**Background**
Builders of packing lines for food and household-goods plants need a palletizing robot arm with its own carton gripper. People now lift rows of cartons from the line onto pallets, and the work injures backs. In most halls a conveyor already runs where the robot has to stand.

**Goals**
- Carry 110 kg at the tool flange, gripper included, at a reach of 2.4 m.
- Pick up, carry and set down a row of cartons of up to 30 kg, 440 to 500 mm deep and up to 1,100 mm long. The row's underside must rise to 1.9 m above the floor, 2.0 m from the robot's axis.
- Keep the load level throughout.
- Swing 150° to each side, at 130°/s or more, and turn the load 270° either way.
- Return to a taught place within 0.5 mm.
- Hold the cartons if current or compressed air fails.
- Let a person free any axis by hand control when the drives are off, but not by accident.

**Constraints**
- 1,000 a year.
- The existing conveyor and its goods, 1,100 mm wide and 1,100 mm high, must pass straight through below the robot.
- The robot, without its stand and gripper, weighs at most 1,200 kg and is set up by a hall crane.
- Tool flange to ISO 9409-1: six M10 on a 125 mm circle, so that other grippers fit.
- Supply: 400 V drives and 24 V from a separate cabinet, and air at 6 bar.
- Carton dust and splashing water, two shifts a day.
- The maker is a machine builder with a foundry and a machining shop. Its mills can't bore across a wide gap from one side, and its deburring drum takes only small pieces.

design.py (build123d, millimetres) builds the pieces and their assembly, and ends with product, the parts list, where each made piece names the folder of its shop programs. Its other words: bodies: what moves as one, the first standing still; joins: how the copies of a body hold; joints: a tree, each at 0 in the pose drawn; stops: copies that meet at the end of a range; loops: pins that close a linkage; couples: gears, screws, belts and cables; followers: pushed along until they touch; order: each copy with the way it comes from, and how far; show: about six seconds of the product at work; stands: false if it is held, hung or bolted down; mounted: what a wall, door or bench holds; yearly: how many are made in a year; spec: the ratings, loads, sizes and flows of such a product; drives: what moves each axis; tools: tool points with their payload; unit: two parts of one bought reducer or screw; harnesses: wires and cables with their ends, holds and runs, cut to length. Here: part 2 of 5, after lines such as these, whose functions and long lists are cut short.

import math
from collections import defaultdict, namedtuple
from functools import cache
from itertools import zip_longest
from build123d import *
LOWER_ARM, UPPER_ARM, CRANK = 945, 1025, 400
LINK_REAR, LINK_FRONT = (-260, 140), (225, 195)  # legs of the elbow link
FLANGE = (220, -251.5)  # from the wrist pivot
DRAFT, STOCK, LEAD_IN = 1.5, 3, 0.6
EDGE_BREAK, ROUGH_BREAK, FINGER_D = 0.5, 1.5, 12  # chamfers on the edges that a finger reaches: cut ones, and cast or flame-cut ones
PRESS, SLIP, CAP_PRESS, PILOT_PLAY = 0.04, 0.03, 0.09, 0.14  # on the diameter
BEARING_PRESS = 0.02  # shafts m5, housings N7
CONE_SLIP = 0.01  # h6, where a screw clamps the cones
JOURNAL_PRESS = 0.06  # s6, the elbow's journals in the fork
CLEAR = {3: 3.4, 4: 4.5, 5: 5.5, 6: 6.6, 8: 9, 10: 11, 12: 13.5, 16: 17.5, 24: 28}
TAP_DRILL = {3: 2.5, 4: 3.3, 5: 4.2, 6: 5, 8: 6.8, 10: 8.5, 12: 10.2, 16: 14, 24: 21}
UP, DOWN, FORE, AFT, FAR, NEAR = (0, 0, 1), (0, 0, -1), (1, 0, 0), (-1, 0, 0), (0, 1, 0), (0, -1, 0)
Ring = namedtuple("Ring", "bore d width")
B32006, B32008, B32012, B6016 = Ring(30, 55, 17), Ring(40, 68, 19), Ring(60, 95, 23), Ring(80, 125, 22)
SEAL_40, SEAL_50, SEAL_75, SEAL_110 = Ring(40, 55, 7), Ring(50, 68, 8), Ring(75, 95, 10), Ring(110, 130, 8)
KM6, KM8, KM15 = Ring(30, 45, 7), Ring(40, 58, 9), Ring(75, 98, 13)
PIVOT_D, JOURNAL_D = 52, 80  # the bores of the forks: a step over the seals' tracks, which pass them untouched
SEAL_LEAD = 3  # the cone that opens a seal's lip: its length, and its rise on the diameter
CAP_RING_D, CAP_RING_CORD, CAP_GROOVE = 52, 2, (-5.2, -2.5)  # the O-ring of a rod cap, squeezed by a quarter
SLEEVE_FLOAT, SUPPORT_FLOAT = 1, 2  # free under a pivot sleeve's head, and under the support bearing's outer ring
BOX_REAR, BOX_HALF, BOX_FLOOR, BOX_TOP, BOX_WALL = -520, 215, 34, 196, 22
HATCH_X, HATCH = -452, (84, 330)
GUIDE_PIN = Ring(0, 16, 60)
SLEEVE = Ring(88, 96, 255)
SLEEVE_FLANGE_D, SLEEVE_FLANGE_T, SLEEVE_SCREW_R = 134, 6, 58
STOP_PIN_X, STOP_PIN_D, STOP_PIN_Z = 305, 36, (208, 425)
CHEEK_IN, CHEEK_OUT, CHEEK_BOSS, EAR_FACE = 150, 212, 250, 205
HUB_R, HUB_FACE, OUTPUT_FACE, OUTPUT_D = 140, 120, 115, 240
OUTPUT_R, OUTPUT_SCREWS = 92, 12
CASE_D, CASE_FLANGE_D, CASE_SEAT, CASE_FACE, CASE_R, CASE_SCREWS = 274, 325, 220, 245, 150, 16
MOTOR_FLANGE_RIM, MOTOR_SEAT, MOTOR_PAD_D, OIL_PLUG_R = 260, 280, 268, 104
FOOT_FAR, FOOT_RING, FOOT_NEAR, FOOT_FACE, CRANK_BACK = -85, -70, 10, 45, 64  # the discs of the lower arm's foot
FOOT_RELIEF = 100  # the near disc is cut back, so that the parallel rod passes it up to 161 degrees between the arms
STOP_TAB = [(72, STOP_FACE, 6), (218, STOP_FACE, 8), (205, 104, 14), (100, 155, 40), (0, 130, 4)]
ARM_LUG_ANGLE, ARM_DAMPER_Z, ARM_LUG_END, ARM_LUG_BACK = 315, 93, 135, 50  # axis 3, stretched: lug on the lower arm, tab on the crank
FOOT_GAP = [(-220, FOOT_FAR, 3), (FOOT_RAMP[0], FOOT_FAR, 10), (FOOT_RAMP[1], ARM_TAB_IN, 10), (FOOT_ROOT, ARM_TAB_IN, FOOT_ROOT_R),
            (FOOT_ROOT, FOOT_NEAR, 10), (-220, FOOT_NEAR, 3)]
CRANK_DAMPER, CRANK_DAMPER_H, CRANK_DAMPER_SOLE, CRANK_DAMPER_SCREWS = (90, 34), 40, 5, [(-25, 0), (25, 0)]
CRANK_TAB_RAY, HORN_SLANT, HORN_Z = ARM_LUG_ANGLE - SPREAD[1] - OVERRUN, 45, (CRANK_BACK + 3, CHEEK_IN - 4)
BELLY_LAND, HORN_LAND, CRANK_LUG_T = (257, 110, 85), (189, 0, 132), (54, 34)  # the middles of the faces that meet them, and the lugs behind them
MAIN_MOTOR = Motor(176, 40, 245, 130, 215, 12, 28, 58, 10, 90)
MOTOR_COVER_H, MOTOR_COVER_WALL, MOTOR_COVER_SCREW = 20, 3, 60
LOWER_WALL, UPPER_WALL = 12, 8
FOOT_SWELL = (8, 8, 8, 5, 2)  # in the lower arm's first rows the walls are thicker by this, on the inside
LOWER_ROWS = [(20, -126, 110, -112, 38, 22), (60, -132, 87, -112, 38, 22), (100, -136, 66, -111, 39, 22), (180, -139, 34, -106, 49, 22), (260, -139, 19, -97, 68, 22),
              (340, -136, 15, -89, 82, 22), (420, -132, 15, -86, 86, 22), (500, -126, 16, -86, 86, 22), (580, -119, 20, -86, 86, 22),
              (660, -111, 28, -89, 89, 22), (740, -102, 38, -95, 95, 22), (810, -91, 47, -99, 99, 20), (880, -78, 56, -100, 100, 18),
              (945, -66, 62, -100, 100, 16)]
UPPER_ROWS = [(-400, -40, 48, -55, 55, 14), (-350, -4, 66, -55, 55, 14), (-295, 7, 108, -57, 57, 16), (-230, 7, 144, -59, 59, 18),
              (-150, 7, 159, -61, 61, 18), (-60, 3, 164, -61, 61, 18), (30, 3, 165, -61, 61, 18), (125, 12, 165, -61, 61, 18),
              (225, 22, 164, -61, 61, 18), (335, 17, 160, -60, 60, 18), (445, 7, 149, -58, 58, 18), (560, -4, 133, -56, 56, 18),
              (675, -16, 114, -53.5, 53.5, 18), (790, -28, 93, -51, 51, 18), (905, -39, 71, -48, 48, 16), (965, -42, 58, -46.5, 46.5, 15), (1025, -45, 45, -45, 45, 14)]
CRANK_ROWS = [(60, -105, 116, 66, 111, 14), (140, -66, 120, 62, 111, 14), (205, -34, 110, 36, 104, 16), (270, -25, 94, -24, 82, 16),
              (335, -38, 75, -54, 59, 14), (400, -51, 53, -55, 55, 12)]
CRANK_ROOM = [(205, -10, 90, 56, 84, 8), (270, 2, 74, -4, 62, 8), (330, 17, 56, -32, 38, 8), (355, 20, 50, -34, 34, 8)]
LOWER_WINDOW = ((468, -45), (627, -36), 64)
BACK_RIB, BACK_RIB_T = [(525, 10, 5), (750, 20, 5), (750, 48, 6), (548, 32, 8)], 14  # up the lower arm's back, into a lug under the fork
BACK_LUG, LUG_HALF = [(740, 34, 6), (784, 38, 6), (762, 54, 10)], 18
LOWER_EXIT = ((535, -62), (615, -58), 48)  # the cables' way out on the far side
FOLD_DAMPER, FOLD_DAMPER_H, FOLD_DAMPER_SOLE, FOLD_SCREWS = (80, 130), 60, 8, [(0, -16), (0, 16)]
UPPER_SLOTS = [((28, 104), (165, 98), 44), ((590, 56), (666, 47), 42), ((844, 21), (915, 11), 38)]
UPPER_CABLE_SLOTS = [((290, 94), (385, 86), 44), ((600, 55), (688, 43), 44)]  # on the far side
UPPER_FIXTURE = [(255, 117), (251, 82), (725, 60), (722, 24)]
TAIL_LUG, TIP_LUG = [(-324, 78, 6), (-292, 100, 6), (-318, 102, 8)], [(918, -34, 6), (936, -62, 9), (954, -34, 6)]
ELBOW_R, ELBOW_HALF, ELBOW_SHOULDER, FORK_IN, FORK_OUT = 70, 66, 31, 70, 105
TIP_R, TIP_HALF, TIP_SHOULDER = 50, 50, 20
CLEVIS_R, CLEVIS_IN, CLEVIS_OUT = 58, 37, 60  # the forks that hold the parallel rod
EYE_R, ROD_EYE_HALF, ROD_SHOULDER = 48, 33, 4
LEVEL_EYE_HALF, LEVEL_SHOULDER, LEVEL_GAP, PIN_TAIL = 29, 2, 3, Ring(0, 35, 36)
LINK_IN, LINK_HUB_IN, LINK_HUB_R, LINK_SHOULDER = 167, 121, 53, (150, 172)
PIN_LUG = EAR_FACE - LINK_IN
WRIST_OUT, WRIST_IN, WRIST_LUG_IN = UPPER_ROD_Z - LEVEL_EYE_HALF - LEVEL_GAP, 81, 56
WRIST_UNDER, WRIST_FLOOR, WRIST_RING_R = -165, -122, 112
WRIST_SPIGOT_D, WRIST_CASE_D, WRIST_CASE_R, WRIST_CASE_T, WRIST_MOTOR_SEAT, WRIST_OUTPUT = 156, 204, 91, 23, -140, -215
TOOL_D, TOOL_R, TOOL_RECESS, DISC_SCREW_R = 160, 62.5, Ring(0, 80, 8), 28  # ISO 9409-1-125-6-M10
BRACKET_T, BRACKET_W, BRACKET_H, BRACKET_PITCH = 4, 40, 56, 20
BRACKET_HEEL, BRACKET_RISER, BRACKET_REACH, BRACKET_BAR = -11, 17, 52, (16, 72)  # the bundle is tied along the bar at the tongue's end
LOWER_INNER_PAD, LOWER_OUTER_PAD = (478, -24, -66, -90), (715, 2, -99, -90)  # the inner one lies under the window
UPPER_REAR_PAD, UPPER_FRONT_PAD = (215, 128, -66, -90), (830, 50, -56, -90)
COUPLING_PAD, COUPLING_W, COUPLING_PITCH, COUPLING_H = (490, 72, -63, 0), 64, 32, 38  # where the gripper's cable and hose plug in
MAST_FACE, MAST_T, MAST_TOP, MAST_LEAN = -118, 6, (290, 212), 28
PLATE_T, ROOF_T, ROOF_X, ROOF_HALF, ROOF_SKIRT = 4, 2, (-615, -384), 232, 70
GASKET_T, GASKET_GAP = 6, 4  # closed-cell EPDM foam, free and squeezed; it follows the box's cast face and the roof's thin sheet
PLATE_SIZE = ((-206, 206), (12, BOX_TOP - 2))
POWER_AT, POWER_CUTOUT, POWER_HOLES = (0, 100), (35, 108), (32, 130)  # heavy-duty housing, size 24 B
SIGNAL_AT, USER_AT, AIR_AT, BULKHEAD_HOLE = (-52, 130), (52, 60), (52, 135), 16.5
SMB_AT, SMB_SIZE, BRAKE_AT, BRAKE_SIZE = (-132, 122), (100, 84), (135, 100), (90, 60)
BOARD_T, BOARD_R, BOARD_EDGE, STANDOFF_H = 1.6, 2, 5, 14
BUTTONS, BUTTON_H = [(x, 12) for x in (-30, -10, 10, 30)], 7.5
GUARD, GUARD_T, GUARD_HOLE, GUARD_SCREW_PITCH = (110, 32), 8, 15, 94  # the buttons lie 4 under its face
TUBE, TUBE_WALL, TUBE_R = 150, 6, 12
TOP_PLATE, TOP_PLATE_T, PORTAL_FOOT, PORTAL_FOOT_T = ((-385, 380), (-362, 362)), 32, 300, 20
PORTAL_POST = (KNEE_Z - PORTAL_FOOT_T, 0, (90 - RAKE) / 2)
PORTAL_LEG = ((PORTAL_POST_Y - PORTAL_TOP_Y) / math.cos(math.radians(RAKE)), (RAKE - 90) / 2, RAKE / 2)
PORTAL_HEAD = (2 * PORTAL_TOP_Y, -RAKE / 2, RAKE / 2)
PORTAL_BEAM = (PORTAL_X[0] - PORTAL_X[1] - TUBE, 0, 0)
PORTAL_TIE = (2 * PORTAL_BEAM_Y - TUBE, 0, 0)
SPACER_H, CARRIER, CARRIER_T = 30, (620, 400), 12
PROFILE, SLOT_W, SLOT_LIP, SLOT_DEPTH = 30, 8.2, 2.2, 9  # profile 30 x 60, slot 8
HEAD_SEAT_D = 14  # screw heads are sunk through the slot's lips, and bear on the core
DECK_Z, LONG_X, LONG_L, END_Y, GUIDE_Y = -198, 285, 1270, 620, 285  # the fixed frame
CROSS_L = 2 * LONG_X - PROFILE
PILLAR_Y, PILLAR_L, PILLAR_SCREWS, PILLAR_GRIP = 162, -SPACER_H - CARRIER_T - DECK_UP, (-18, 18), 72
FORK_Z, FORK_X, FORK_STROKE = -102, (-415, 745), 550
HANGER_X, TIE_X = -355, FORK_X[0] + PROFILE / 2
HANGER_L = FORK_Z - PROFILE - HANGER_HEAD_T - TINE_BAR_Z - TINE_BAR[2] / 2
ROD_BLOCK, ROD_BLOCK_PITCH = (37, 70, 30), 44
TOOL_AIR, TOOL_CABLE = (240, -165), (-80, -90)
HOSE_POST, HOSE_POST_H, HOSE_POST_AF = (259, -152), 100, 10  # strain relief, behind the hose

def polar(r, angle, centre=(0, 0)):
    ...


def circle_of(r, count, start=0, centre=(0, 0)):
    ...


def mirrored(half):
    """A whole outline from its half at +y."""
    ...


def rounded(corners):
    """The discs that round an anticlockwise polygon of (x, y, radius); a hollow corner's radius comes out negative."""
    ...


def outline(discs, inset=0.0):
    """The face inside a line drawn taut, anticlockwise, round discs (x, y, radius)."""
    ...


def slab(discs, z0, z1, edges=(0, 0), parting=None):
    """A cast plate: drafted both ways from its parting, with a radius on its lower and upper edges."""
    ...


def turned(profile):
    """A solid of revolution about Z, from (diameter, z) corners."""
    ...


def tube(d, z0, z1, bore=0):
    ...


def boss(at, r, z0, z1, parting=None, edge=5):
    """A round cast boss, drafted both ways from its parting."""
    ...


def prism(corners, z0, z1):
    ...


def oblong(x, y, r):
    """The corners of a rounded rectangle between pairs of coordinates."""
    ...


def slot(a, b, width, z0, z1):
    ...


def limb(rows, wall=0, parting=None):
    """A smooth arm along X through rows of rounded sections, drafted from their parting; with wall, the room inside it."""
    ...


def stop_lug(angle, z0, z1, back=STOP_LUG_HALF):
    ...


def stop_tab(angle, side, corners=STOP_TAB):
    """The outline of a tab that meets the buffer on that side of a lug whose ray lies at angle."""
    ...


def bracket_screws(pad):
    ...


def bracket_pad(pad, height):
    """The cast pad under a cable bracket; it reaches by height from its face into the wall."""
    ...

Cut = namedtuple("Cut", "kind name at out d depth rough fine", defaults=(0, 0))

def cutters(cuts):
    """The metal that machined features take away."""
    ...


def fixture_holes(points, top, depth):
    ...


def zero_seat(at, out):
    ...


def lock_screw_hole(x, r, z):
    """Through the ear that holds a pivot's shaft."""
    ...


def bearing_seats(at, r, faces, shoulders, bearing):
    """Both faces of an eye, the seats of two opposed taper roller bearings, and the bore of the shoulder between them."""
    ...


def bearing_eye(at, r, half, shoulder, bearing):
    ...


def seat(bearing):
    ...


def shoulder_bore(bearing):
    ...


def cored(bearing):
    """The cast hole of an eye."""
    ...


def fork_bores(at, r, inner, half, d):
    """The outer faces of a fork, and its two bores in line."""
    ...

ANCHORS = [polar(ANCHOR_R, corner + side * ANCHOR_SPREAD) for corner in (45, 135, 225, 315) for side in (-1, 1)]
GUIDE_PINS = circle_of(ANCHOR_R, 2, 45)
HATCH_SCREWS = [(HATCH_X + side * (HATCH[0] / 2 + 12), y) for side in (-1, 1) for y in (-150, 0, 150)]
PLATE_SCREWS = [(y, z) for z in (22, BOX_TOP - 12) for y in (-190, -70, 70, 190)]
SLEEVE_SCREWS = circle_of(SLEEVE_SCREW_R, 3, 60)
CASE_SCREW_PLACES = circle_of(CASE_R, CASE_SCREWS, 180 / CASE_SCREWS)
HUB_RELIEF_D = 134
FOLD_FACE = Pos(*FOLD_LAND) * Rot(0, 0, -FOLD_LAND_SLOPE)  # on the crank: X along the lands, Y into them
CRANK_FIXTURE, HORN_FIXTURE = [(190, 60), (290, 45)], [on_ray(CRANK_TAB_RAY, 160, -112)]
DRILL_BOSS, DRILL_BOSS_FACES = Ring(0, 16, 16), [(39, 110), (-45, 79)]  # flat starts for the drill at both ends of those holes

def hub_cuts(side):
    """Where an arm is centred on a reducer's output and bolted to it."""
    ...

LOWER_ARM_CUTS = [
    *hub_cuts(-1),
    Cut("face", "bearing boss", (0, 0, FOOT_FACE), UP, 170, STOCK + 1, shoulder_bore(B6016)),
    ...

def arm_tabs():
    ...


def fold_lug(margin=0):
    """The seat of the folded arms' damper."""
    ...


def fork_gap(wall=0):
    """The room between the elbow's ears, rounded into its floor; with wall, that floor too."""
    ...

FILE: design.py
def lower_arm_hollow():
    rows = [(x, y0 + swell, y1 - swell, z0 + swell, z1 - swell, r) for (x, y0, y1, z0, z1, r), swell in zip_longest(LOWER_ROWS[:-2], FOOT_SWELL, fillvalue=0)]
    with BuildPart() as hollow:
        add(limb(rows, LOWER_WALL, 0))
        add(fork_gap(LOWER_WALL), mode=Mode.SUBTRACT)
        fillet(hollow.faces().filter_by(GeomType.PLANE).sort_by(Axis.X)[-1].edges(), 6)
    return hollow.part


@cache
def lower_arm_skin():
    with BuildPart() as arm:
        add(limb(LOWER_ROWS, parting=0))
        add(boss((0, 0), HUB_R - 3, -HUB_FACE - STOCK, FOOT_FACE - 2, 0, 8))
        add(boss((0, 0), 82, 0, FOOT_FACE + STOCK, 0))
        add(boss((LOWER_ARM, 0), ELBOW_R + 2, -FORK_OUT - STOCK, FORK_OUT + STOCK, edge=8))
        add([*arm_tabs(), stop_lug(ARM_LUG_ANGLE, FOOT_NEAR, ARM_LUG_END, ARM_LUG_BACK)])
        add([fold_lug(), slab(BACK_RIB, -BACK_RIB_T / 2, BACK_RIB_T / 2, (3, 3)), slab(BACK_LUG, -LUG_HALF, LUG_HALF, (4, 4))])
        add(bracket_pad(LOWER_OUTER_PAD, 16))
    return arm.part


@cache
def lower_arm_room():
    """The hollow, with the foot's gap and the windows, through which the core is held."""
    with BuildPart() as room:
        add(lower_arm_hollow())
        add(Plane.XZ * prism(FOOT_GAP, -180, 180))
        add(prism(oblong((-120, 120), (FOOT_RELIEF, 170), 10), 0, FOOT_FACE + 10))
        add(slot(*LOWER_WINDOW, 0, 130))
        add(slot(*LOWER_EXIT, -130, 0))
        add(tube(shoulder_bore(B6016), 0, 80))
        add(bracket_pad(LOWER_INNER_PAD, -14), mode=Mode.SUBTRACT)
        add(turned([(0, -HUB_FACE), (2 * OUTPUT_R + 50, -HUB_FACE), (2 * OUTPUT_R + 40, FOOT_RING), (2 * OUTPUT_R - 40, FOOT_RING),
                    (2 * OUTPUT_R - 50, FOOT_FAR), (0, FOOT_FAR)]), mode=Mode.SUBTRACT)  # a ring keeps the output screws' threads blind
        add(arm_tabs(), mode=Mode.SUBTRACT)
    return room.part


def hub_relief(side):
    """The cast recess inside a hub's bolt circle."""
    return turned([(0, side * 104), (HUB_RELIEF_D, side * 104), (HUB_RELIEF_D + 6, side * (HUB_FACE + 5)), (0, side * (HUB_FACE + 5))])


def make_lower_arm():
    with BuildPart() as arm:
        add(lower_arm_skin())
        add([lower_arm_room(), fork_gap(), hub_relief(-1)], mode=Mode.SUBTRACT)
        add(cutters(LOWER_ARM_CUTS), mode=Mode.SUBTRACT)
    return arm.part


CLEVIS_MID = -(CLEVIS_IN + CLEVIS_OUT) / 2
CRANK_CUTS = [*hub_cuts(1), *fork_bores((CRANK, 0), CLEVIS_R, CLEVIS_IN, CLEVIS_OUT, PIVOT_D), *fixture_holes(CRANK_FIXTURE, HUB_FACE, HUB_FACE + CLEVIS_OUT),
              *fixture_holes(HORN_FIXTURE, HORN_Z[1], HORN_Z[1] - CRANK_BACK), lock_screw_hole(CRANK, CLEVIS_R, CLEVIS_MID), zero_seat((-HUB_R, 0, ARM_DAMPER_Z), AFT)]
CRANK_SPIGOT_END, CRANK_COLLAR_D = FOOT_FACE - B6016.width, 94
CRANK_FORK = [(240, -90, 10), (480, -90, 10), (480, 120, 10), (345, 120, 10), (338, 12, 30), (240, -19, 10)]  # the room between its ears
CRANK_EAR_START, CRANK_MOUTH = 298, (oblong((328, 345), (5, 30), 3), -30, 35)  # the far ear and the hollow's wall end blunt, so that they fill
HORN_ROOT, HORN_TIP = (HORN_LAND[0] + side * (CRANK_DAMPER[0] / 2 - 1) for side in (-1, 1))
CRANK_HORN, HORN_RIB = [*STOP_TAB[:3], (*polar(HORN_TIP, HORN_SLANT), 4)], [(80, 90, 4), (185, 114, 4), *STOP_TAB[3:]]
HORN_RIB_TOP = HORN_LAND[2] - CRANK_DAMPER[1] / 2 - 5  # it passes beside the damper
BELLY_PAD, BELLY_PAD_Z = [(190, 76, 6), (275, 60, 20), (306, 92, 10), (306, BELLY_LAND[1], 4), (190, BELLY_LAND[1], 4)], (52, 104)


@cache
def crank_casting():
    with BuildPart() as crank:
        add(limb(CRANK_ROWS))
        add(boss((0, 0), HUB_R, CRANK_BACK, HUB_FACE + STOCK, edge=8))
        add(slab(stop_tab(CRANK_TAB_RAY, -1, CRANK_HORN), *HORN_Z, (3, 3)) - tube(2 * HORN_ROOT, HUB_FACE - 1, CHEEK_IN))
        add([slab(stop_tab(CRANK_TAB_RAY, -1, HORN_RIB), HORN_Z[0] + 1, HORN_RIB_TOP, (3, 3)), slab(rounded(BELLY_PAD), *BELLY_PAD_Z, (3, 3))])
        add(boss((CRANK, 0), CLEVIS_R, -CLEVIS_OUT - STOCK, CLEVIS_OUT + STOCK, edge=7))
        add(FOLD_FACE * prism([(-FOLD_DAMPER[0] / 2 - 6, 0, 10), (FOLD_DAMPER[0] / 2 + 6, 0, 10), (FOLD_DAMPER[0] / 2 + 6, 75, 10), (-10, 75, 10)], 1 - CLEVIS_OUT, CLEVIS_OUT - 1))
        for p, (low, high) in zip(CRANK_FIXTURE, DRILL_BOSS_FACES):
            for face, root in ((low, low + DRILL_BOSS.width), (high, high - DRILL_BOSS.width)):
                add(boss(p, DRILL_BOSS.d / 2, *sorted((face, root)), root, 1))
        add(turned([(0, CRANK_SPIGOT_END - STOCK), (CRANK_COLLAR_D - 3, CRANK_SPIGOT_END - STOCK), (CRANK_COLLAR_D, CRANK_BACK + 2), (0, CRANK_BACK + 2)]))
        add(prism(CRANK_FORK, -CLEVIS_IN, CLEVIS_IN), mode=Mode.SUBTRACT)
        add(prism(CRANK_FORK, -CLEVIS_OUT, 0).split(Plane.YZ.offset(CRANK_EAR_START), Keep.BOTTOM), mode=Mode.SUBTRACT)
        add(prism(*CRANK_MOUTH), mode=Mode.SUBTRACT)
        add([hub_relief(1), tube(44, 0, HUB_FACE), limb(CRANK_ROOM)], mode=Mode.SUBTRACT)
    return crank.part


def make_crank():
    with BuildPart() as crank:
        add(crank_casting())
        add(turned([(0, 0), (120, 0), (120, FOOT_FACE), (seat(B6016), FOOT_FACE), (seat(B6016), CRANK_SPIGOT_END + LEAD_IN),
                    (seat(B6016) - 2 * LEAD_IN, CRANK_SPIGOT_END), (0, CRANK_SPIGOT_END)]), mode=Mode.SUBTRACT)  # spigot for the support bearing
        add(cutters(CRANK_CUTS), mode=Mode.SUBTRACT)
    return crank.part


# ================================================================ upper arm
UPPER_ARM_CUTS = [
    *bearing_eye((0, 0), ELBOW_R, ELBOW_HALF, ELBOW_SHOULDER, B32012),
    *bearing_eye((UPPER_ARM, 0), TIP_R, TIP_HALF, TIP_SHOULDER, B32008),
    *fork_bores((-CRANK, 0), CLEVIS_R, CLEVIS_IN, CLEVIS_OUT, PIVOT_D),
    *fixture_holes(UPPER_FIXTURE, ELBOW_HALF, 2 * ELBOW_HALF),
    lock_screw_hole(-CRANK, CLEVIS_R + 2, CLEVIS_MID),
    *[Cut("tap", "bracket screw", p, DOWN, 6, 16) for pad in (UPPER_REAR_PAD, COUPLING_PAD, UPPER_FRONT_PAD) for p in bracket_screws(pad)]]


@cache
def upper_arm_skin():
    with BuildPart() as arm:
        add(limb(UPPER_ROWS))
        add(boss((0, 0), ELBOW_R, -ELBOW_HALF - STOCK, ELBOW_HALF + STOCK, edge=6))
        add(boss((UPPER_ARM, 0), TIP_R, -TIP_HALF - STOCK, TIP_HALF + STOCK, edge=6))
        add(boss((-CRANK, 0), CLEVIS_R + 2, -CLEVIS_OUT - STOCK, CLEVIS_OUT + STOCK, edge=7))
        add([slab(lug, -LUG_HALF, LUG_HALF, (4, 4)) for lug in (TAIL_LUG, TIP_LUG)])
        add([bracket_pad(pad, 9) for pad in (UPPER_REAR_PAD, COUPLING_PAD, UPPER_FRONT_PAD)])
    return arm.part


@cache
def upper_arm_rooms():
    """The hollow with its slots, the tail's fork and the two cast bores."""
    with BuildPart() as room:
        add(limb(UPPER_ROWS[2:-1], UPPER_WALL))
        add(tube(2 * ELBOW_R - 14, -80, 80), mode=Mode.SUBTRACT)
        add([slot(*sizes, 0, 95) for sizes in UPPER_SLOTS])
        add([slot(*sizes, -95, -5) for sizes in UPPER_CABLE_SLOTS])
        add(slot((-272, 42), (-240, 46), 26, -95, 95))
    fork = prism([(-480, -90, 10), (-290, -90, 10), (-305, 8, 10), (-335, 22, 20), (-365, 100, 10), (-480, 100, 10)], -CLEVIS_IN, CLEVIS_IN)
    return [room.part, fork, tube(cored(B32012), -95, 95), Pos(UPPER_ARM, 0) * tube(cored(B32008), -80, 80)]


def make_upper_arm():
    with BuildPart() as arm:
        add(upper_arm_skin())
        add(upper_arm_rooms(), mode=Mode.SUBTRACT)
        add(cutters(UPPER_ARM_CUTS), mode=Mode.SUBTRACT)
    return arm.part


# ================================================================ rods and elbow link
Rod = namedtuple("Rod", "length discs thick eye_half shoulder bearing fixture")


def straight_rod(length, half):
    """A bar that flares into both eyes."""
    flare, neck = 260, 120
    return [(0, 0, EYE_R - 6), (neck, -half - flare, -flare), (length - neck, -half - flare, -flare),
            (length, 0, EYE_R - 6), (length - neck, half + flare, -flare), (neck, half + flare, -flare)]


BOW = 68  # the lower rod is bowed to pass over the shoulder's housing
BOWED_ROD = rounded([(10, -30, 14), (172, BOW - 22, 300), (LOWER_ARM - 172, BOW - 22, 300), (LOWER_ARM - 10, -30, 14),
                     (LOWER_ARM + 10, 26, 14), (LOWER_ARM - 160, BOW + 22, 340), (160, BOW + 22, 340), (-10, 26, 14)])
PARALLEL_ROD = Rod(LOWER_ARM, straight_rod(LOWER_ARM, 26), 42, ROD_EYE_HALF, ROD_SHOULDER, B32008, [(110, 0), (LOWER_ARM - 110, 0)])
LOWER_ROD = Rod(LOWER_ARM, BOWED_ROD, 38, LEVEL_EYE_HALF, LEVEL_SHOULDER, B32006, [(105, 42), (LOWER_ARM - 105, 42)])
UPPER_ROD = Rod(UPPER_ARM, straight_rod(UPPER_ARM, 19), 36, LEVEL_EYE_HALF, LEVEL_SHOULDER, B32006, [(110, 0), (UPPER_ARM - 110, 0)])


def rod_cuts(rod):
    return [*[cut for x in (0, rod.length) for cut in bearing_eye((x, 0), EYE_R, rod.eye_half, rod.shoulder, rod.bearing)],
            *fixture_holes(rod.fixture, rod.thick / 2, rod.thick + 2)]


def rod_skin(rod):
    with BuildPart() as skin:
        add(slab(rod.discs, -rod.thick / 2, rod.thick / 2, (12, 12)))
        add([boss((x, 0), EYE_R, -rod.eye_half - STOCK, rod.eye_half + STOCK, edge=6) for x in (0, rod.length)])
    return skin.part


def rod_cores(rod):
    return [Pos(x, 0) * tube(cored(rod.bearing), -60, 60) for x in (0, rod.length)]


def machined_rod(rod):
    with BuildPart() as piece:
        add(rod_skin(rod))
        add(rod_cores(rod), mode=Mode.SUBTRACT)
        add(cutters(rod_cuts(rod)), mode=Mode.SUBTRACT)
    return piece.part


def make_parallel_rod():
    return machined_rod(PARALLEL_ROD)


def make_lower_rod():
    return machined_rod(LOWER_ROD)


def make_upper_rod():
    return machined_rod(UPPER_ROD)


LINK_FIXTURE = [(-140, 65), (130, 100), (-20, 176)]
LINK_CUTS = [
    *bearing_seats((0, 0), LINK_HUB_R, (LINK_HUB_IN, EAR_FACE), LINK_SHOULDER, B32008),
    *[Cut("face", "pin boss", (*p, z), out, 2 * EYE_R + 4, STOCK + 1) for p in (LINK_REAR, LINK_FRONT) for z, out in ((EAR_FACE, UP), (LINK_IN, DOWN))],
    Cut("ream", "pin bore", (*LINK_REAR, EAR_FACE), UP, PIN_TAIL.d, EAR_FACE - LINK_IN + 2),
    Cut("ream", "pin bore", (*LINK_FRONT, LINK_IN), DOWN, PIN_TAIL.d, EAR_FACE - LINK_IN + 2),
    *fixture_holes(LINK_FIXTURE, EAR_FACE, EAR_FACE - LINK_IN)]
LINK_PARTING = (LINK_IN + EAR_FACE) / 2


def elbow_link_skin():
    window = rounded([(-2, 18, 42), (186, 177, 9), (-216, 131, 9)])
    with BuildPart() as link:
        add(slab([(0, 0, 42), (*LINK_FRONT, 31), (*LINK_REAR, 29)], LINK_IN + 3, EAR_FACE - 3))
        loft([Pos(0, 0, LINK_PARTING + z) * outline(window, -abs(z) / 20) for z in (-20, 0, 20)], ruled=True, mode=Mode.SUBTRACT)
        fillet(link.faces().filter_by(Axis.Z).edges(), 8)
        add([boss(p, EYE_R - 2, LINK_IN - STOCK, EAR_FACE + STOCK) for p in (LINK_REAR, LINK_FRONT)])
        add(boss((0, 0), LINK_HUB_R, LINK_HUB_IN - STOCK, EAR_FACE + STOCK, LINK_PARTING))
    return link.part


def elbow_link_core():
    return tube(cored(B32008), LINK_HUB_IN - 30, EAR_FACE + 30)


def make_elbow_link():
    with BuildPart() as link:
        add(elbow_link_skin())
        add(elbow_link_core(), mode=Mode.SUBTRACT)
        add(cutters(LINK_CUTS), mode=Mode.SUBTRACT)
    return link.part


# ================================================================ wrist housing
WRIST_CASE_SCREWS = circle_of(WRIST_CASE_R, 8, 22.5)
WRIST_FIXTURE = [(225, 90), (100, -50)]
MAST_SCREWS = [(170, -50), (220, -50)]
WRIST_LOCK_Z = (WRIST_LUG_IN + WRIST_IN) / 2
WRIST_CUTS = [
    *fork_bores((0, 0), EYE_R, WRIST_LUG_IN, WRIST_OUT, PIVOT_D),
    Cut("face", "pin boss", (*LINK_FRONT, WRIST_OUT), UP, 2 * EYE_R, STOCK + 1),
    Cut("ream", "pin bore", (*LINK_FRONT, WRIST_OUT), UP, PIN_TAIL.d, PIN_TAIL.width + 4),
    Cut("face", "reducer seat", (FLANGE[0], WRIST_UNDER, 0), NEAR, 2 * WRIST_RING_R + 4, STOCK + 1, WRIST_SPIGOT_D - 2 * STOCK),
    Cut("seat", "reducer pilot", (FLANGE[0], WRIST_UNDER, 0), NEAR, WRIST_SPIGOT_D, WRIST_FLOOR - WRIST_UNDER + 1, WRIST_SPIGOT_D - 2 * STOCK),
    *[Cut("tap", "reducer screw", (FLANGE[0] + x, WRIST_UNDER, z), NEAR, 8, 20) for x, z in WRIST_CASE_SCREWS],
    *[Cut("tap", "mast screw", (*p, MAST_FACE), DOWN, 8, 18) for p in MAST_SCREWS],
    lock_screw_hole(0, EYE_R, WRIST_LOCK_Z), zero_seat((FLANGE[0] + WRIST_RING_R - 6, WRIST_UNDER + 10, 0), FORE),
    *fixture_holes(WRIST_FIXTURE, WRIST_OUT, 2 * WRIST_OUT)]


@cache
def wrist_casting():
    keel = [(-52, -12, 24), (92, -142, 30), (272, -142, 14)]
    near = rounded([*keel, (256, -70, 100), (256, 60, 300), (268, 215, 30), (182, 215, 30), (126, 14, 45), (60, 14, 40), (-20, 48, 24)])
    far = rounded([*keel, (262, -25, 30), (90, -10, 80), (-20, 48, 24)])
    with BuildPart() as wrist:
        with Locations(Plane((FLANGE[0], 0, 0), z_dir=FAR)):  # the cup round the motor
            add(turned([(0, WRIST_UNDER - STOCK), (2 * WRIST_RING_R - 12, WRIST_UNDER - STOCK), (2 * WRIST_RING_R - 12, -146), (2 * WRIST_RING_R, -140),
                        (2 * WRIST_RING_R, -124), (184, -78), (0, -78)]))
        add(prism([(10, -62, 5), (94, -138, 28), (200, -138, 5), (200, -120, 5), (100, -120, 20), (22, -49, 5)], -WRIST_IN - 4, WRIST_IN + 4))  # floor
        with Locations(Plane((72, -110, 0), x_dir=(0, 0, 1), z_dir=(1, 1, 0))):
            add(slot((-24, 0), (24, 0), 36, -30, 30), mode=Mode.SUBTRACT)  # drain window
        add(slab(near, WRIST_IN, WRIST_OUT - 3, (4, 10), WRIST_IN))
        add(slab(far, 3 - WRIST_OUT, -WRIST_IN, (10, 4), -WRIST_IN))
        add(slab([(156, 26, 7), (198, 150, 7)], WRIST_IN + 5, WRIST_OUT - 0.5, (0, 4), WRIST_IN + 5))  # rib up the tall wall
        add(slab([(*p, 15) for p in MAST_SCREWS], MAST_FACE, -WRIST_IN - 5, parting=-WRIST_IN - 5))
        add(boss((0, 0), EYE_R, WRIST_LUG_IN, WRIST_OUT + STOCK, WRIST_IN - 5))
        add(boss((0, 0), EYE_R, -WRIST_OUT - STOCK, -WRIST_LUG_IN, 5 - WRIST_IN))
        add(boss(LINK_FRONT, EYE_R - 3, WRIST_OUT - PIN_LUG, WRIST_OUT + STOCK, WRIST_IN - 5))
        with Locations(Plane((FLANGE[0], 0, 0), z_dir=FAR)):
            add(turned([(0, -200), (WRIST_SPIGOT_D - 2 * STOCK, -200), (WRIST_SPIGOT_D - 2 * STOCK, WRIST_FLOOR), (160, WRIST_FLOOR), (160, -60), (0, -60)]), mode=Mode.SUBTRACT)
    return wrist.part


def make_wrist_housing():
    with BuildPart() as wrist:
        add(wrist_casting())
        add(cutters(WRIST_CUTS), mode=Mode.SUBTRACT)
    return wrist.part


# ================================================================ turned pieces
# outside: (diameter, z) from the end that is turned first; front, back: the bores from each end inward; threads: (diameter, pitch, from, to);
# grooves: (diameter, from, to), at the first end
Turning = namedtuple("Turning", "outside front back cuts threads grooves", defaults=((), (), (), (), ()))


def shaft(*steps):
    """The outline of steps (diameter, from, to) that grow from the first end on, each with its lead-in."""
    points = []
    for d, a, b in steps:
        points += [(d - 2 * LEAD_IN, a), (d, a + math.copysign(LEAD_IN, b - a)), (d, b)]
    d, a, b = steps[-1]
    return points[:-1] + [(d, b - math.copysign(LEAD_IN, b - a)), (d - 2 * LEAD_IN, b)]


def first_step(d, a, b):
    """A step with its lead-in at the near end."""
    return [*shaft((d, a, b))[:2], (d, b)]


def last_step(d, a, b):
    """A step with its lead-in at the far end."""
    return [(d, a), *shaft((d, a, b))[2:]]

def bore(d, a, b):
    return [(d + 2 * LEAD_IN, a), (d, a + math.copysign(LEAD_IN, b - a)), (d, b)]


def turning(spec):
    on_axis = lambda points: turned([(0, points[0][1]), *points, (0, points[-1][1])])
    with BuildPart() as piece:
        add(on_axis(spec.outside))
        if hollows := [on_axis(points) for points in (spec.front, spec.back) if points] + cutters(spec.cuts):
            add(hollows, mode=Mode.SUBTRACT)
        for d, a, b in spec.grooves:
            add(tube(2 * d, a, b, d), mode=Mode.SUBTRACT)
    return piece.part


def seal_track(seal, a, b):
    """The step that a lip runs on; it enters the seal at a."""
    d = seal.bore - SLIP
    return [(d - SEAL_LEAD, a), (d, a + math.copysign(SEAL_LEAD, b - a)), (d, b)]


def pivot_shaft(inner, fork, shoulder, head, head_t):
    """It is pressed into one ear of a fork up to its head, and locked there by a screw; its nose picks up the spacer between the cones."""
    back, d, end = shoulder + B32008.width, B32008.bore - CONE_SLIP, fork - 18
    steps = shaft((PIVOT_D + PRESS, -inner, -fork), (head, -fork, -fork - head_t))
    return Turning([(d - 5, end), (d, end - 4), (d, -back), *seal_track(SEAL_50, -back, -inner), *steps], cuts=[Cut("tap", "draw screw", (0, 0, end), UP, 12, 24)])


def pivot_sleeve(inner, fork, shoulder):
    """It slides in the other ear, its head clear of the fork; the draw screw clamps cones and spacer with it."""
    back, head = shoulder + B32008.width, fork + SLEEVE_FLOAT
    return Turning(seal_track(SEAL_50, back, inner) + shaft((PIVOT_D - SLIP, inner, head), (72, head, head + 4)), bore(B32008.bore + SLIP, back, fork - 16),
                   bore(24, head + 4, fork - 8), [Cut("hole", "draw screw", (0, 0, back), DOWN, CLEAR[12], fork - back - 6)])


def cone_spacer(bearing, d, shoulder, stock=0):
    """It takes the draw screw's force past the rollers, and its collar centres it in the shoulder's bore.
    Each is ground to the gap that is gauged between its own two cones, less 0.03 of preload; it is drawn for bearings of nominal width."""
    end, collar, hole = shoulder + stock, shoulder - 2, bearing.bore + 0.2
    edge = [(d - 2 * (LEAD_IN + stock), end), (d, shoulder - LEAD_IN), (d, collar)]
    mouth = [(hole + 2 * (LEAD_IN + stock), end), (hole, shoulder - LEAD_IN)]
    below = lambda points: [(size, -z) for size, z in points]
    return Turning(below(edge) + shaft((shoulder_bore(bearing) - 3, -collar, collar)) + edge[::-1], below(mouth) + [(hole, shoulder - 1)], mouth + [(hole, collar)])


ROD_SPACER, WRIST_SPACER, ELBOW_SPACER = (B32008, 46, ROD_SHOULDER), (B32008, 46, TIP_SHOULDER), (B32012, 68, ELBOW_SHOULDER)
ROD_FORK, WRIST_FORK = (CLEVIS_IN, CLEVIS_OUT, ROD_SHOULDER), (WRIST_LUG_IN, WRIST_OUT, TIP_SHOULDER)
ROD_SHAFT, ROD_SLEEVE = pivot_shaft(*ROD_FORK, 72, 4), pivot_sleeve(*ROD_FORK)
WRIST_SHAFT, WRIST_SLEEVE = pivot_shaft(*WRIST_FORK, 86, 5), pivot_sleeve(*WRIST_FORK)
# The elbow's journals sit tight in the fork. The tie bolt draws them, both cones and the spacer into one shaft; ring nuts on M75 x 2 centre it
ELBOW_BACK, JOURNAL_END, TIE_BOLT_SEAT = ELBOW_SHOULDER + B32012.width, FORK_OUT + KM15.width + 1, -90
JOURNAL_TIP, JOURNAL_THREAD, JOURNAL_RUN_OUT = ELBOW_SHOULDER - 6, FORK_OUT - 2, FORK_OUT - 5
JOURNAL = [(B32012.bore - 5, JOURNAL_TIP), (seat(B32012), JOURNAL_TIP + 4), (seat(B32012), ELBOW_BACK), *seal_track(SEAL_75, ELBOW_BACK, FORK_IN),
           *shaft((JOURNAL_D + JOURNAL_PRESS, FORK_IN, JOURNAL_RUN_OUT))]
LINK_BACKS = (LINK_SHOULDER[0] - B32008.width, LINK_SHOULDER[1] + B32008.width)
SPINDLE_END = LINK_BACKS[1] + KM8.width + 1
FAR_JOURNAL = Turning([(d, -z) for d, z in JOURNAL] + last_step(KM15.bore - SLIP, -JOURNAL_RUN_OUT, -JOURNAL_END), (), bore(44, -JOURNAL_END, TIE_BOLT_SEAT),
                      [Cut("hole", "tie bolt", (0, 0, -JOURNAL_TIP), UP, CLEAR[16], 2 - TIE_BOLT_SEAT - JOURNAL_TIP)], [(KM15.bore, 2, -JOURNAL_END, -JOURNAL_THREAD)])
NEAR_JOURNAL = Turning(first_step(seat(B32008), SPINDLE_END, LINK_BACKS[0]) + seal_track(SEAL_50, LINK_BACKS[0], JOURNAL_END)
                       + first_step(KM15.bore - SLIP, JOURNAL_END, JOURNAL_RUN_OUT) + JOURNAL[::-1],
                       cuts=[Cut("tap", "tie bolt", (0, 0, JOURNAL_TIP), DOWN, 16, 32)],
                       threads=[(KM8.bore, 1.5, SPINDLE_END, LINK_BACKS[1] - 2), (KM15.bore, 2, JOURNAL_END, JOURNAL_THREAD)])
# The levelling pin is pressed into its lug, whose face lies at z = 0; a screw and an end washer hold it against that face
PIN_EYE = LEVEL_GAP + LEVEL_EYE_HALF
PIN_BACKS = (PIN_EYE - LEVEL_SHOULDER - B32006.width, PIN_EYE + LEVEL_SHOULDER + B32006.width)
PIN_END = PIN_BACKS[1] + KM6.width + 1
LEVEL_PIN = Turning(first_step(seat(B32006), PIN_END, PIN_BACKS[0]) + seal_track(SEAL_40, PIN_BACKS[0], LEAD_IN) + [(SEAL_40.bore - SLIP - 2 * LEAD_IN, 0)]
                    + last_step(PIN_TAIL.d + PRESS, 0, -PIN_TAIL.width),
                    cuts=[Cut("tap", "end screw", (0, 0, -PIN_TAIL.width), DOWN, 6, 13)], threads=[(KM6.bore, 1.5, PIN_END, PIN_BACKS[1] - 2)])
# A rod cap is pushed in by hand, so that no press works through the bearings; its O-ring holds it and keeps the grease in
ROD_CAP = Turning(shaft((B32006.d - PILOT_PLAY, -7, 0), (86, 0, 4)), bore(48, -7, 0), grooves=[(CAP_RING_D, *CAP_GROOVE)])
LINK_CAP = Turning(shaft((B32008.d - BEARING_PRESS + CAP_PRESS, -7, 0), (96, 0, 4)), bore(62, -7, 0))
STOP_PIN = Turning(shaft((STOP_PIN_D - SLIP, STOP_PIN_Z[1], STOP_PIN_Z[0])), cuts=[Cut("tap", "screw", (0, 0, STOP_PIN_Z[1]), UP, 12, 26)])
CABLE_SLEEVE = Turning(shaft((SLEEVE.d - 0.2, -SLEEVE.width, 0), (SLEEVE_FLANGE_D, 0, SLEEVE_FLANGE_T)), bore(SLEEVE.bore, -SLEEVE.width, 0),
                       [(SLEEVE.bore + 8, SLEEVE_FLANGE_T), (SLEEVE.bore, 0), (SLEEVE.bore, -2)],
                       [Cut("hole", "screw", (*p, SLEEVE_FLANGE_T), UP, CLEAR[6], SLEEVE_FLANGE_T + 1) for p in SLEEVE_SCREWS])
DISC_T, WRIST_PILOT = WRIST_OUTPUT - FLANGE[1], Ring(0, 100, 4)
TOOL_SCREWS, DISC_SCREWS, DISC_SCREW_SEAT = circle_of(TOOL_R, 6, 30), circle_of(DISC_SCREW_R, 6), TOOL_RECESS.width + 11
TURNING_DISC = Turning(shaft((TOOL_D, 0, DISC_T)), bore(TOOL_RECESS.d, 0, TOOL_RECESS.width), bore(WRIST_PILOT.d, DISC_T, DISC_T - WRIST_PILOT.width), [
    *[Cut("hole", "output screw", (*p, TOOL_RECESS.width), DOWN, CLEAR[10], DISC_T - TOOL_RECESS.width - WRIST_PILOT.width + 0.5) for p in DISC_SCREWS],
    *[Cut("pocket", "counterbore", (*p, TOOL_RECESS.width), DOWN, 18, DISC_SCREW_SEAT - TOOL_RECESS.width, CLEAR[10]) for p in DISC_SCREWS],
    *[Cut("tap", "tool screw", (*p, 0), DOWN, 10, DISC_T + 3.5) for p in TOOL_SCREWS],
    Cut("ream", "tool dowel", (TOOL_R, 0, 0), DOWN, 10, 13), zero_seat((TOOL_D / 2, 0, DISC_T - 10), FORE),
    Cut("hole", "way to the drain plug", (0, 0, DISC_T), UP, 22, DISC_T - TOOL_RECESS.width + 1)])
TOOL_SPACER = Turning(shaft((TOOL_RECESS.d - PILOT_PLAY, 6, 0), (148, 0, -SPACER_H)), bore(60, 6, -14), bore(60, -SPACER_H, -12), [
    *[Cut("hole", "tool screw", (*p, 0), UP, CLEAR[10], SPACER_H + 1) for p in TOOL_SCREWS],
    Cut("ream", "tool dowel", (TOOL_R, 0, 0), UP, 10, SPACER_H + 1)])


def make_rod_shaft():
    return turning(ROD_SHAFT)


def make_rod_sleeve():
    return turning(ROD_SLEEVE)


def make_rod_spacer():
    return turning(cone_spacer(*ROD_SPACER))


def make_wrist_spacer():
    return turning(cone_spacer(*WRIST_SPACER))


def make_elbow_spacer():
    return turning(cone_spacer(*ELBOW_SPACER))


def make_wrist_shaft():
    return turning(WRIST_SHAFT)


def make_wrist_sleeve():
    return turning(WRIST_SLEEVE)


def make_far_journal():
    return turning(FAR_JOURNAL)


def make_near_journal():
    return turning(NEAR_JOURNAL)


def make_levelling_pin():
    return turning(LEVEL_PIN)


def make_rod_cap():
    return turning(ROD_CAP)


def make_link_cap():
    return turning(LINK_CAP)


def make_stop_pin():
    return turning(STOP_PIN)


def make_cable_sleeve():
    return turning(CABLE_SLEEVE)


def make_turning_disc():
    return turning(TURNING_DISC)


def make_tool_spacer():
    return turning(TOOL_SPACER)


# ================================================================ motor flange and terminal cover
MOTOR_FLANGE_ROOM, CASE_SCREW_SEAT = Ring(0, 232, MOTOR_FLANGE_RIM - CASE_FACE), MOTOR_FLANGE_RIM - 2
OIL_PLUGS, MOTOR_SCREWS = circle_of(OIL_PLUG_R, 2, 90), circle_of(MAIN_MOTOR.circle / 2, 4, 45)  # filler at the top, drain at the bottom
MOTOR_FLANGE_EDGES = [(CASE_FLANGE_D, MOTOR_FLANGE_RIM), (MOTOR_PAD_D - 5, MOTOR_SEAT)]  # these stand out of the cheek, and are chamfered
MOTOR_FLANGE_CUTS = [
    Cut("face", "reducer face", (0, 0, CASE_FACE), DOWN, CASE_FLANGE_D + 10, STOCK + 1, MOTOR_FLANGE_ROOM.d),
    Cut("face", "motor seat", (0, 0, MOTOR_SEAT), UP, MOTOR_PAD_D + 4, STOCK + 1, MAIN_MOTOR.pilot - 2 * STOCK),
    Cut("seat", "motor pilot", (0, 0, MOTOR_SEAT), UP, MAIN_MOTOR.pilot, MOTOR_SEAT - MOTOR_FLANGE_RIM + 1, MAIN_MOTOR.pilot - 2 * STOCK),
    *[Cut("face", "screw seat", (*p, CASE_SCREW_SEAT), UP, 20, STOCK) for p in CASE_SCREW_PLACES],
    *[Cut("hole", "case screw", (*p, MOTOR_FLANGE_RIM), UP, CLEAR[12], MOTOR_FLANGE_RIM - CASE_FACE + 1) for p in CASE_SCREW_PLACES],
    *[Cut("tap", "motor screw", (*p, MOTOR_SEAT), UP, 12, 21) for p in MOTOR_SCREWS],
    *[Cut("tap", "oil plug", (*p, MOTOR_SEAT), UP, 12, 24, fine=1.5) for p in OIL_PLUGS]]


def motor_flange_casting():
    rim, room, hole = CASE_FLANGE_D + 2 * STOCK, MOTOR_FLANGE_ROOM, MAIN_MOTOR.pilot - 2 * STOCK
    with BuildPart() as flange:
        add(turned([(room.d + 2, CASE_FACE - STOCK), (rim - 1, CASE_FACE - STOCK), (rim, MOTOR_FLANGE_RIM), (MOTOR_PAD_D + 6, MOTOR_FLANGE_RIM),
                    (MOTOR_PAD_D, MOTOR_FLANGE_RIM + 3), (MOTOR_PAD_D - 6, MOTOR_SEAT + STOCK), (hole, MOTOR_SEAT + STOCK),
                    (hole - 1, MOTOR_FLANGE_RIM), (room.d - 2, MOTOR_FLANGE_RIM)]))
        with Locations(*MOTOR_SCREWS):  # bosses keep the motor's threads out of the oil
            add(turned([(0, CASE_FACE + 1), (24, CASE_FACE + 1), (28, MOTOR_FLANGE_RIM), (0, MOTOR_FLANGE_RIM)]))
    return flange.part


def make_motor_flange():
    with BuildPart() as flange:
        add(motor_flange_casting())
        add(tube(CASE_FLANGE_D - SLIP, 0, 2 * MOTOR_SEAT), mode=Mode.INTERSECT)
        add(cutters(MOTOR_FLANGE_CUTS), mode=Mode.SUBTRACT)
        add([turned([(d - 2 * ROUGH_BREAK, z), (d + 2 * ROUGH_BREAK, z - 2 * ROUGH_BREAK), (d + 2 * ROUGH_BREAK, z)]) for d, z in MOTOR_FLANGE_EDGES], mode=Mode.SUBTRACT)
    return flange.part


def octagon(motor):
    half, flat = motor.square / 2, motor.square / 2 - motor.corner
    return mirrored([(half, flat, 10), (flat, half, 10), (-flat, half, 10), (-half, flat, 10)])


COVER_SCREWS = circle_of(MOTOR_COVER_SCREW * 1.3, 4, 45)


def motor_cover_skin():
    return slab(rounded(octagon(MAIN_MOTOR)), 0, MOTOR_COVER_H, (0, 6), 0)


def motor_cover_room():
    with BuildPart() as room:
        add(slab([(x, y, r - MOTOR_COVER_WALL) for x, y, r in rounded(octagon(MAIN_MOTOR))], 0, MOTOR_COVER_H - MOTOR_COVER_WALL, (0, 3), 0))
        with Locations(*COVER_SCREWS):
            Cone(5.5, 6.2, MOTOR_COVER_H, align=(Align.CENTER, Align.CENTER, Align.MIN), mode=Mode.SUBTRACT)
            Cone(3.5, 2.75, MOTOR_COVER_H, align=(Align.CENTER, Align.CENTER, Align.MIN))
    return room.part


def make_motor_cover():
    with BuildPart() as cover:
        add(motor_cover_skin())
        add(motor_cover_room(), mode=Mode.SUBTRACT)
    return cover.part


# ================================================================ pieces of sheet and plate
def corners_of(centre, size, edge=0):
    return [(centre[0] + i * (size[0] / 2 - edge), centre[1] + j * (size[1] / 2 - edge)) for i in (-1, 1) for j in (-1, 1)]


def plate(corners, thickness, holes=(), windows=()):
    """A flat piece on z = 0. holes: (diameter, places); windows: the corners of each."""
    with BuildPart() as piece:
        with BuildSketch():
            add(outline(rounded(corners)))
            for window in windows:
                add(outline(rounded(window)), mode=Mode.SUBTRACT)
            for d, places in holes:
                with Locations(*places):
                    Circle(d / 2, mode=Mode.SUBTRACT)
        extrude(amount=thickness)
    return piece.part


def open_rims(face):
    """A face's outline, and those of its windows and holes that a finger enters."""
    return [face.outer_wire(), *[wire for wire in face.inner_wires() if wire.length > math.pi * FINGER_D]]


def edges_broken(blank, size=EDGE_BREAK):
    """A flat piece with those rims chamfered on both sides."""
    with BuildPart() as piece:
        add(blank)
        chamfer([edge for face in piece.faces().filter_by(Axis.Z) for rim in open_rims(face) for edge in rim.edges()], size)
    return piece.part


def centred(centre, size, r):
    return oblong(*[(c - s / 2, c + s / 2) for c, s in zip(centre, size)], r)


def folded(path, thickness, width):
    """A strip along Y, bent at an inner radius of one thickness; path: the (x, z) of its middle."""
    with BuildPart() as strip:
        with BuildSketch(Plane.XZ):
            with BuildLine():
                FilletPolyline(*path, radius=1.5 * thickness)
            trace(line_width=thickness)
        extrude(amount=width / 2, both=True)
    return strip.part


STANDOFFS = corners_of(SMB_AT, SMB_SIZE, BOARD_EDGE) + corners_of(BRAKE_AT, BRAKE_SIZE, BOARD_EDGE)
BUTTON_PLACES = [(BRAKE_AT[0] + x, BRAKE_AT[1] + y) for x, y in BUTTONS]
GUARD_AT = (BRAKE_AT[0], BUTTON_PLACES[0][1])
GUARD_SCREWS = circle_of(GUARD_SCREW_PITCH / 2, 2, 0, GUARD_AT)
PLATE_CUTS = [Cut("tap", "screw", (*p, PLATE_T), UP, 4, PLATE_T + 2) for p in corners_of(POWER_AT, POWER_HOLES) + GUARD_SCREWS]


def connector_plate_blank():
    holes = [(CLEAR[6], PLATE_SCREWS), (20.5, [SIGNAL_AT]), (BULKHEAD_HOLE, [USER_AT, AIR_AT]), (10, BUTTON_PLACES), (4.2, STANDOFFS)]
    return plate(oblong(*PLATE_SIZE, 8), PLATE_T, holes, [centred(POWER_AT, POWER_CUTOUT, 3)])


def make_connector_plate():
    return machined(connector_plate_blank(), PLATE_CUTS)


GUARD_CUTS = [Cut("hole", "screw", (*p, GUARD_T), UP, CLEAR[4], GUARD_T + 1) for p in GUARD_SCREWS]


def button_guard_blank():
    return plate(centred(GUARD_AT, GUARD, 8), GUARD_T, [(GUARD_HOLE, BUTTON_PLACES)])


def make_button_guard():
    return machined(button_guard_blank(), GUARD_CUTS)


PLATE_GASKET = (oblong(*PLATE_SIZE, 8), GASKET_T, [(CLEAR[6], PLATE_SCREWS)], [oblong((BOX_WALL - BOX_HALF, BOX_HALF - BOX_WALL), (32, BOX_TOP - 22), 10)])
HATCH_GASKET = (centred((HATCH_X, 0), (HATCH[0] + 46, HATCH[1] + 40), 10), GASKET_T, [(CLEAR[6], HATCH_SCREWS)], [centred((HATCH_X, 0), HATCH, 20)])


def make_plate_gasket():
    return plate(*PLATE_GASKET)


def make_hatch_gasket():
    return plate(*HATCH_GASKET)


def hatch_roof_blank():
    """It closes the hatch, and reaches on over the floor cables' plugs."""
    half, mid = ROOF_HALF - ROOF_T / 2, ROOF_T / 2
    with BuildPart() as roof:
        with Locations(Pos(sum(ROOF_X) / 2, 0) * Rot(0, 0, 90)):
            add(folded([(-half, -ROOF_SKIRT), (-half, mid), (half, mid), (half, -ROOF_SKIRT)], ROOF_T, ROOF_X[1] - ROOF_X[0]))
        with Locations(*HATCH_SCREWS):
            Hole(CLEAR[6] / 2)
    return roof.part


def outermost(blank, out):
    return blank.faces().group_by(Axis((0, 0, 0), out))[-1]


def make_hatch_roof():
    with BuildPart() as roof:
        add(hatch_roof_blank())
        chamfer([edge for out in (FORE, AFT, DOWN) for edge in outermost(roof, out).edges()], EDGE_BREAK)
    return roof.part


def make_cable_bracket():
    mid, end = BRACKET_T / 2, BRACKET_REACH + BRACKET_BAR[0] / 2
    with BuildPart() as bracket:
        add(folded([(BRACKET_HEEL, mid), (BRACKET_RISER + mid, mid), (BRACKET_RISER + mid, BRACKET_H - mid), (end, BRACKET_H - mid)], BRACKET_T, BRACKET_W))
        add(prism(centred((BRACKET_REACH, 0), BRACKET_BAR, 4), BRACKET_H - BRACKET_T, BRACKET_H))
        with GridLocations(1, BRACKET_PITCH, 1, 2):
            Hole(CLEAR[6] / 2)
    return bracket.part


def make_coupling_bracket():
    mid = BRACKET_T / 2
    with BuildPart() as bracket:
        add(folded([(BRACKET_HEEL, mid), (BRACKET_RISER + mid, mid), (BRACKET_RISER + mid, BRACKET_H)], BRACKET_T, COUPLING_W))
        with GridLocations(1, BRACKET_PITCH, 1, 2):
            Hole(CLEAR[6] / 2)
        with BuildSketch(Plane.YZ.offset(BRACKET_RISER)):
            with Locations(*circle_of(COUPLING_PITCH / 2, 2, 0, (0, COUPLING_H))):
                Circle(BULKHEAD_HOLE / 2)
        extrude(amount=BRACKET_T, mode=Mode.SUBTRACT)
    return bracket.part


def cable_mast_blank():
    with BuildPart() as mast:
        with BuildSketch():
            add(outline(rounded([(152, -68, 10), (240, -68, 10), (MAST_TOP[0] + 12, MAST_TOP[1] + 4, 3), (MAST_TOP[0] - 14, MAST_TOP[1] - 8, 3), (152, -34, 10)])))
            with Locations(MAST_TOP):
                RectangleRounded(BRACKET_BAR[1] + 8, BRACKET_BAR[0], 4, rotation=MAST_LEAN)
            fillet(vertices().sort_by_distance((*MAST_TOP, 0))[:2], 2.5)
            with Locations(*MAST_SCREWS):
                Circle(CLEAR[8] / 2, mode=Mode.SUBTRACT)
        extrude(amount=MAST_T)
    return mast.part


def make_cable_mast():
    return edges_broken(cable_mast_blank())


def bare_board(size):
    return plate(centred((0, 0), size, BOARD_R), BOARD_T, [(3.2, corners_of((0, 0), size, BOARD_EDGE))])


def make_measurement_board():
    return bare_board(SMB_SIZE)


def make_brake_board():
    return bare_board(BRAKE_SIZE)


# ================================================================ portal
def box_tube(length, start, end):
    """Square tube along X from 0, mitred about Z, with a vent for welding."""
    lean = lambda angle: TUBE * math.tan(math.radians(angle))
    with BuildPart() as piece:
        with BuildSketch(Plane.YZ.offset(-TUBE)):
            RectangleRounded(TUBE, TUBE, TUBE_R)
            RectangleRounded(TUBE - 2 * TUBE_WALL, TUBE - 2 * TUBE_WALL, TUBE_R - TUBE_WALL, mode=Mode.SUBTRACT)
        extrude(amount=length + 2 * TUBE)
        with BuildSketch():
            Polygon((-lean(start), -TUBE), (length - lean(end), -TUBE), (length + lean(end), TUBE), (lean(start), TUBE), align=None)
        extrude(amount=TUBE, both=True, mode=Mode.INTERSECT)
        add(cutters([tube_vent(length)]), mode=Mode.SUBTRACT)
    return piece.part


def tube_vent(length):
    return Cut("hole", "vent", (length / 2, -TUBE / 2, 0), NEAR, 6, TUBE_WALL + 2)


def make_portal_post():
    return box_tube(*PORTAL_POST)


def make_portal_leg():
    return box_tube(*PORTAL_LEG)


def make_portal_head():
    return box_tube(*PORTAL_HEAD)


def make_portal_beam():
    return box_tube(*PORTAL_BEAM)


def make_portal_tie():
    return box_tube(*PORTAL_TIE)


PORTAL_FOOT_CUTS = fixture_holes(circle_of(70, 2, 45), PORTAL_FOOT_T, PORTAL_FOOT_T + 1)  # inside the post


def portal_foot_blank():
    return plate(centred((0, 0), (PORTAL_FOOT, PORTAL_FOOT), 20), PORTAL_FOOT_T, [(22, corners_of((0, 0), (PORTAL_FOOT, PORTAL_FOOT), 36))])


def make_portal_foot():
    return machined(edges_broken(portal_foot_blank()), PORTAL_FOOT_CUTS)


PORTAL_PLATE_CUTS = [*[Cut("tap", "anchor bolt", (*p, TOP_PLATE_T), UP, 24, TOP_PLATE_T + 7) for p in ANCHORS],
                     *[Cut("ream", "guide pin", (*p, TOP_PLATE_T), UP, GUIDE_PIN.d, TOP_PLATE_T + 1) for p in GUIDE_PINS]]


def portal_plate_blank():
    return plate(oblong(*TOP_PLATE, 20), TOP_PLATE_T)


def machined(blank, cuts):
    with BuildPart() as piece:
        add(blank)
        add(cutters(cuts), mode=Mode.SUBTRACT)
    return piece.part


def make_portal_plate():
    return machined(edges_broken(portal_plate_blank(), ROUGH_BREAK), PORTAL_PLATE_CUTS)


# ================================================================ gripper
CORES = (-PROFILE / 2, PROFILE / 2)


@cache
def profile_section():
    """30 wide and 60 high: six slots, two screw cores and a void between them."""
    half = PROFILE / 2
    side = [(half + 1, SLOT_W / 2), (half - SLOT_LIP, SLOT_W / 2), (half - SLOT_LIP, 8), (9.6, 8), (half - SLOT_DEPTH, 4.4)]
    with BuildSketch() as section:
        RectangleRounded(PROFILE, 2 * PROFILE, 2)
        with Locations(*[Pos(0, y) * Rot(0, 0, a) for y in CORES for a in (0, 180, math.copysign(90, y))]):
            Polygon(*side, *[(x, -y) for x, y in reversed(side)], align=None, mode=Mode.SUBTRACT)
        with GridLocations(1, PROFILE, 1, 2):
            Circle(TAP_DRILL[8] / 2, mode=Mode.SUBTRACT)
        void = [(12.8, 4.8), (8.6, 4.8), (4.4, 9), (-4.4, 9), (-8.6, 4.8), (-12.8, 4.8)]
        Polygon(*void, *[(-x, -y) for x, y in void], align=None, mode=Mode.SUBTRACT)
    return section.face()


def profile_bar(span, cuts):
    """A length of profile along X, standing 60 high along Z."""
    with BuildPart() as bar:
        with BuildSketch(Plane.YZ.offset(span[0])):
            add(profile_section())
        extrude(amount=span[1] - span[0])
        add(cutters(cuts), mode=Mode.SUBTRACT)
    return bar.part


def end_taps(span):
    return [Cut("tap", "core", (x, 0, z), out, 8, 24) for x, out in zip(span, (AFT, FORE)) for z in CORES]


def sunk_screws(points, out, across):
    """Holes right through a profile, from points on its middle plane; the heads' seats lie on the side out."""
    on = lambda p, height: tuple(Vector(p) + Vector(out) * height)
    return [cut for p in points for cut in (Cut("face", "screw seat", on(p, across / 2 - SLOT_DEPTH), out, HEAD_SEAT_D, SLOT_DEPTH + 1),
                                            Cut("hole", "screw", on(p, across / 2), out, CLEAR[8], across + 1))]


def side_holes(xs, zs=CORES):
    return sunk_screws([(x, 0, z) for x in xs for z in zs], FAR, PROFILE)


CROSS_SPAN, BLOCK_SCREWS = (-CROSS_L / 2, CROSS_L / 2), (-ROD_BLOCK_PITCH / 2, ROD_BLOCK_PITCH / 2)
CROSS_YS = (-END_Y, -GUIDE_Y, GUIDE_Y, END_Y)
LONG_BEAM = ((-LONG_L / 2, LONG_L / 2), side_holes(CROSS_YS) + side_holes(CORES, CORES[:1]))
CROSS_BEAM = (CROSS_SPAN, end_taps(CROSS_SPAN))
FORK_TIE = (CROSS_SPAN, end_taps(CROSS_SPAN) + [Cut("hole", "screw", (x, PROFILE / 2, 0), FAR, CLEAR[8], PROFILE + 1) for x in BLOCK_SCREWS])
FORK_BEAM = (FORK_X, side_holes([TIE_X]))
FORK_HANGER = ((0, HANGER_L), end_taps((0, HANGER_L)))


def make_long_beam():
    return profile_bar(*LONG_BEAM)


def make_cross_beam():
    return profile_bar(*CROSS_BEAM)


def make_fork_tie():
    return profile_bar(*FORK_TIE)


def make_fork_beam():
    return profile_bar(*FORK_BEAM)


def make_fork_hanger():
    return profile_bar(*FORK_HANGER)


PILLARS = corners_of((0, 0), (2 * LONG_X, 2 * PILLAR_Y))
CARRIER_WINDOWS = [centred((x, y), (150, 110), 25) for x in (-185, 185) for y in (-75, 75)]
CARRIER_CUTS = [*[Cut("hole", "tool screw", (*p, CARRIER_T), UP, CLEAR[10], CARRIER_T + 1) for p in TOOL_SCREWS],
                *[Cut("hole", "pillar screw", (*p, CARRIER_T), UP, CLEAR[8], CARRIER_T + 1) for p in PILLARS],
                Cut("tap", "hose post", (*HOSE_POST, CARRIER_T), UP, 6, CARRIER_T + 4),
                *[Cut("tap", "feed-through", (*p, CARRIER_T), UP, 16, CARRIER_T + 4, fine=1.5) for p in (TOOL_AIR, TOOL_CABLE)],
                Cut("ream", "tool dowel", (TOOL_R, 0, CARRIER_T), UP, 10, CARRIER_T + 1)]
PILLAR = ((-PROFILE / 2, PROFILE / 2), (-PROFILE, PROFILE), (0, PILLAR_L))
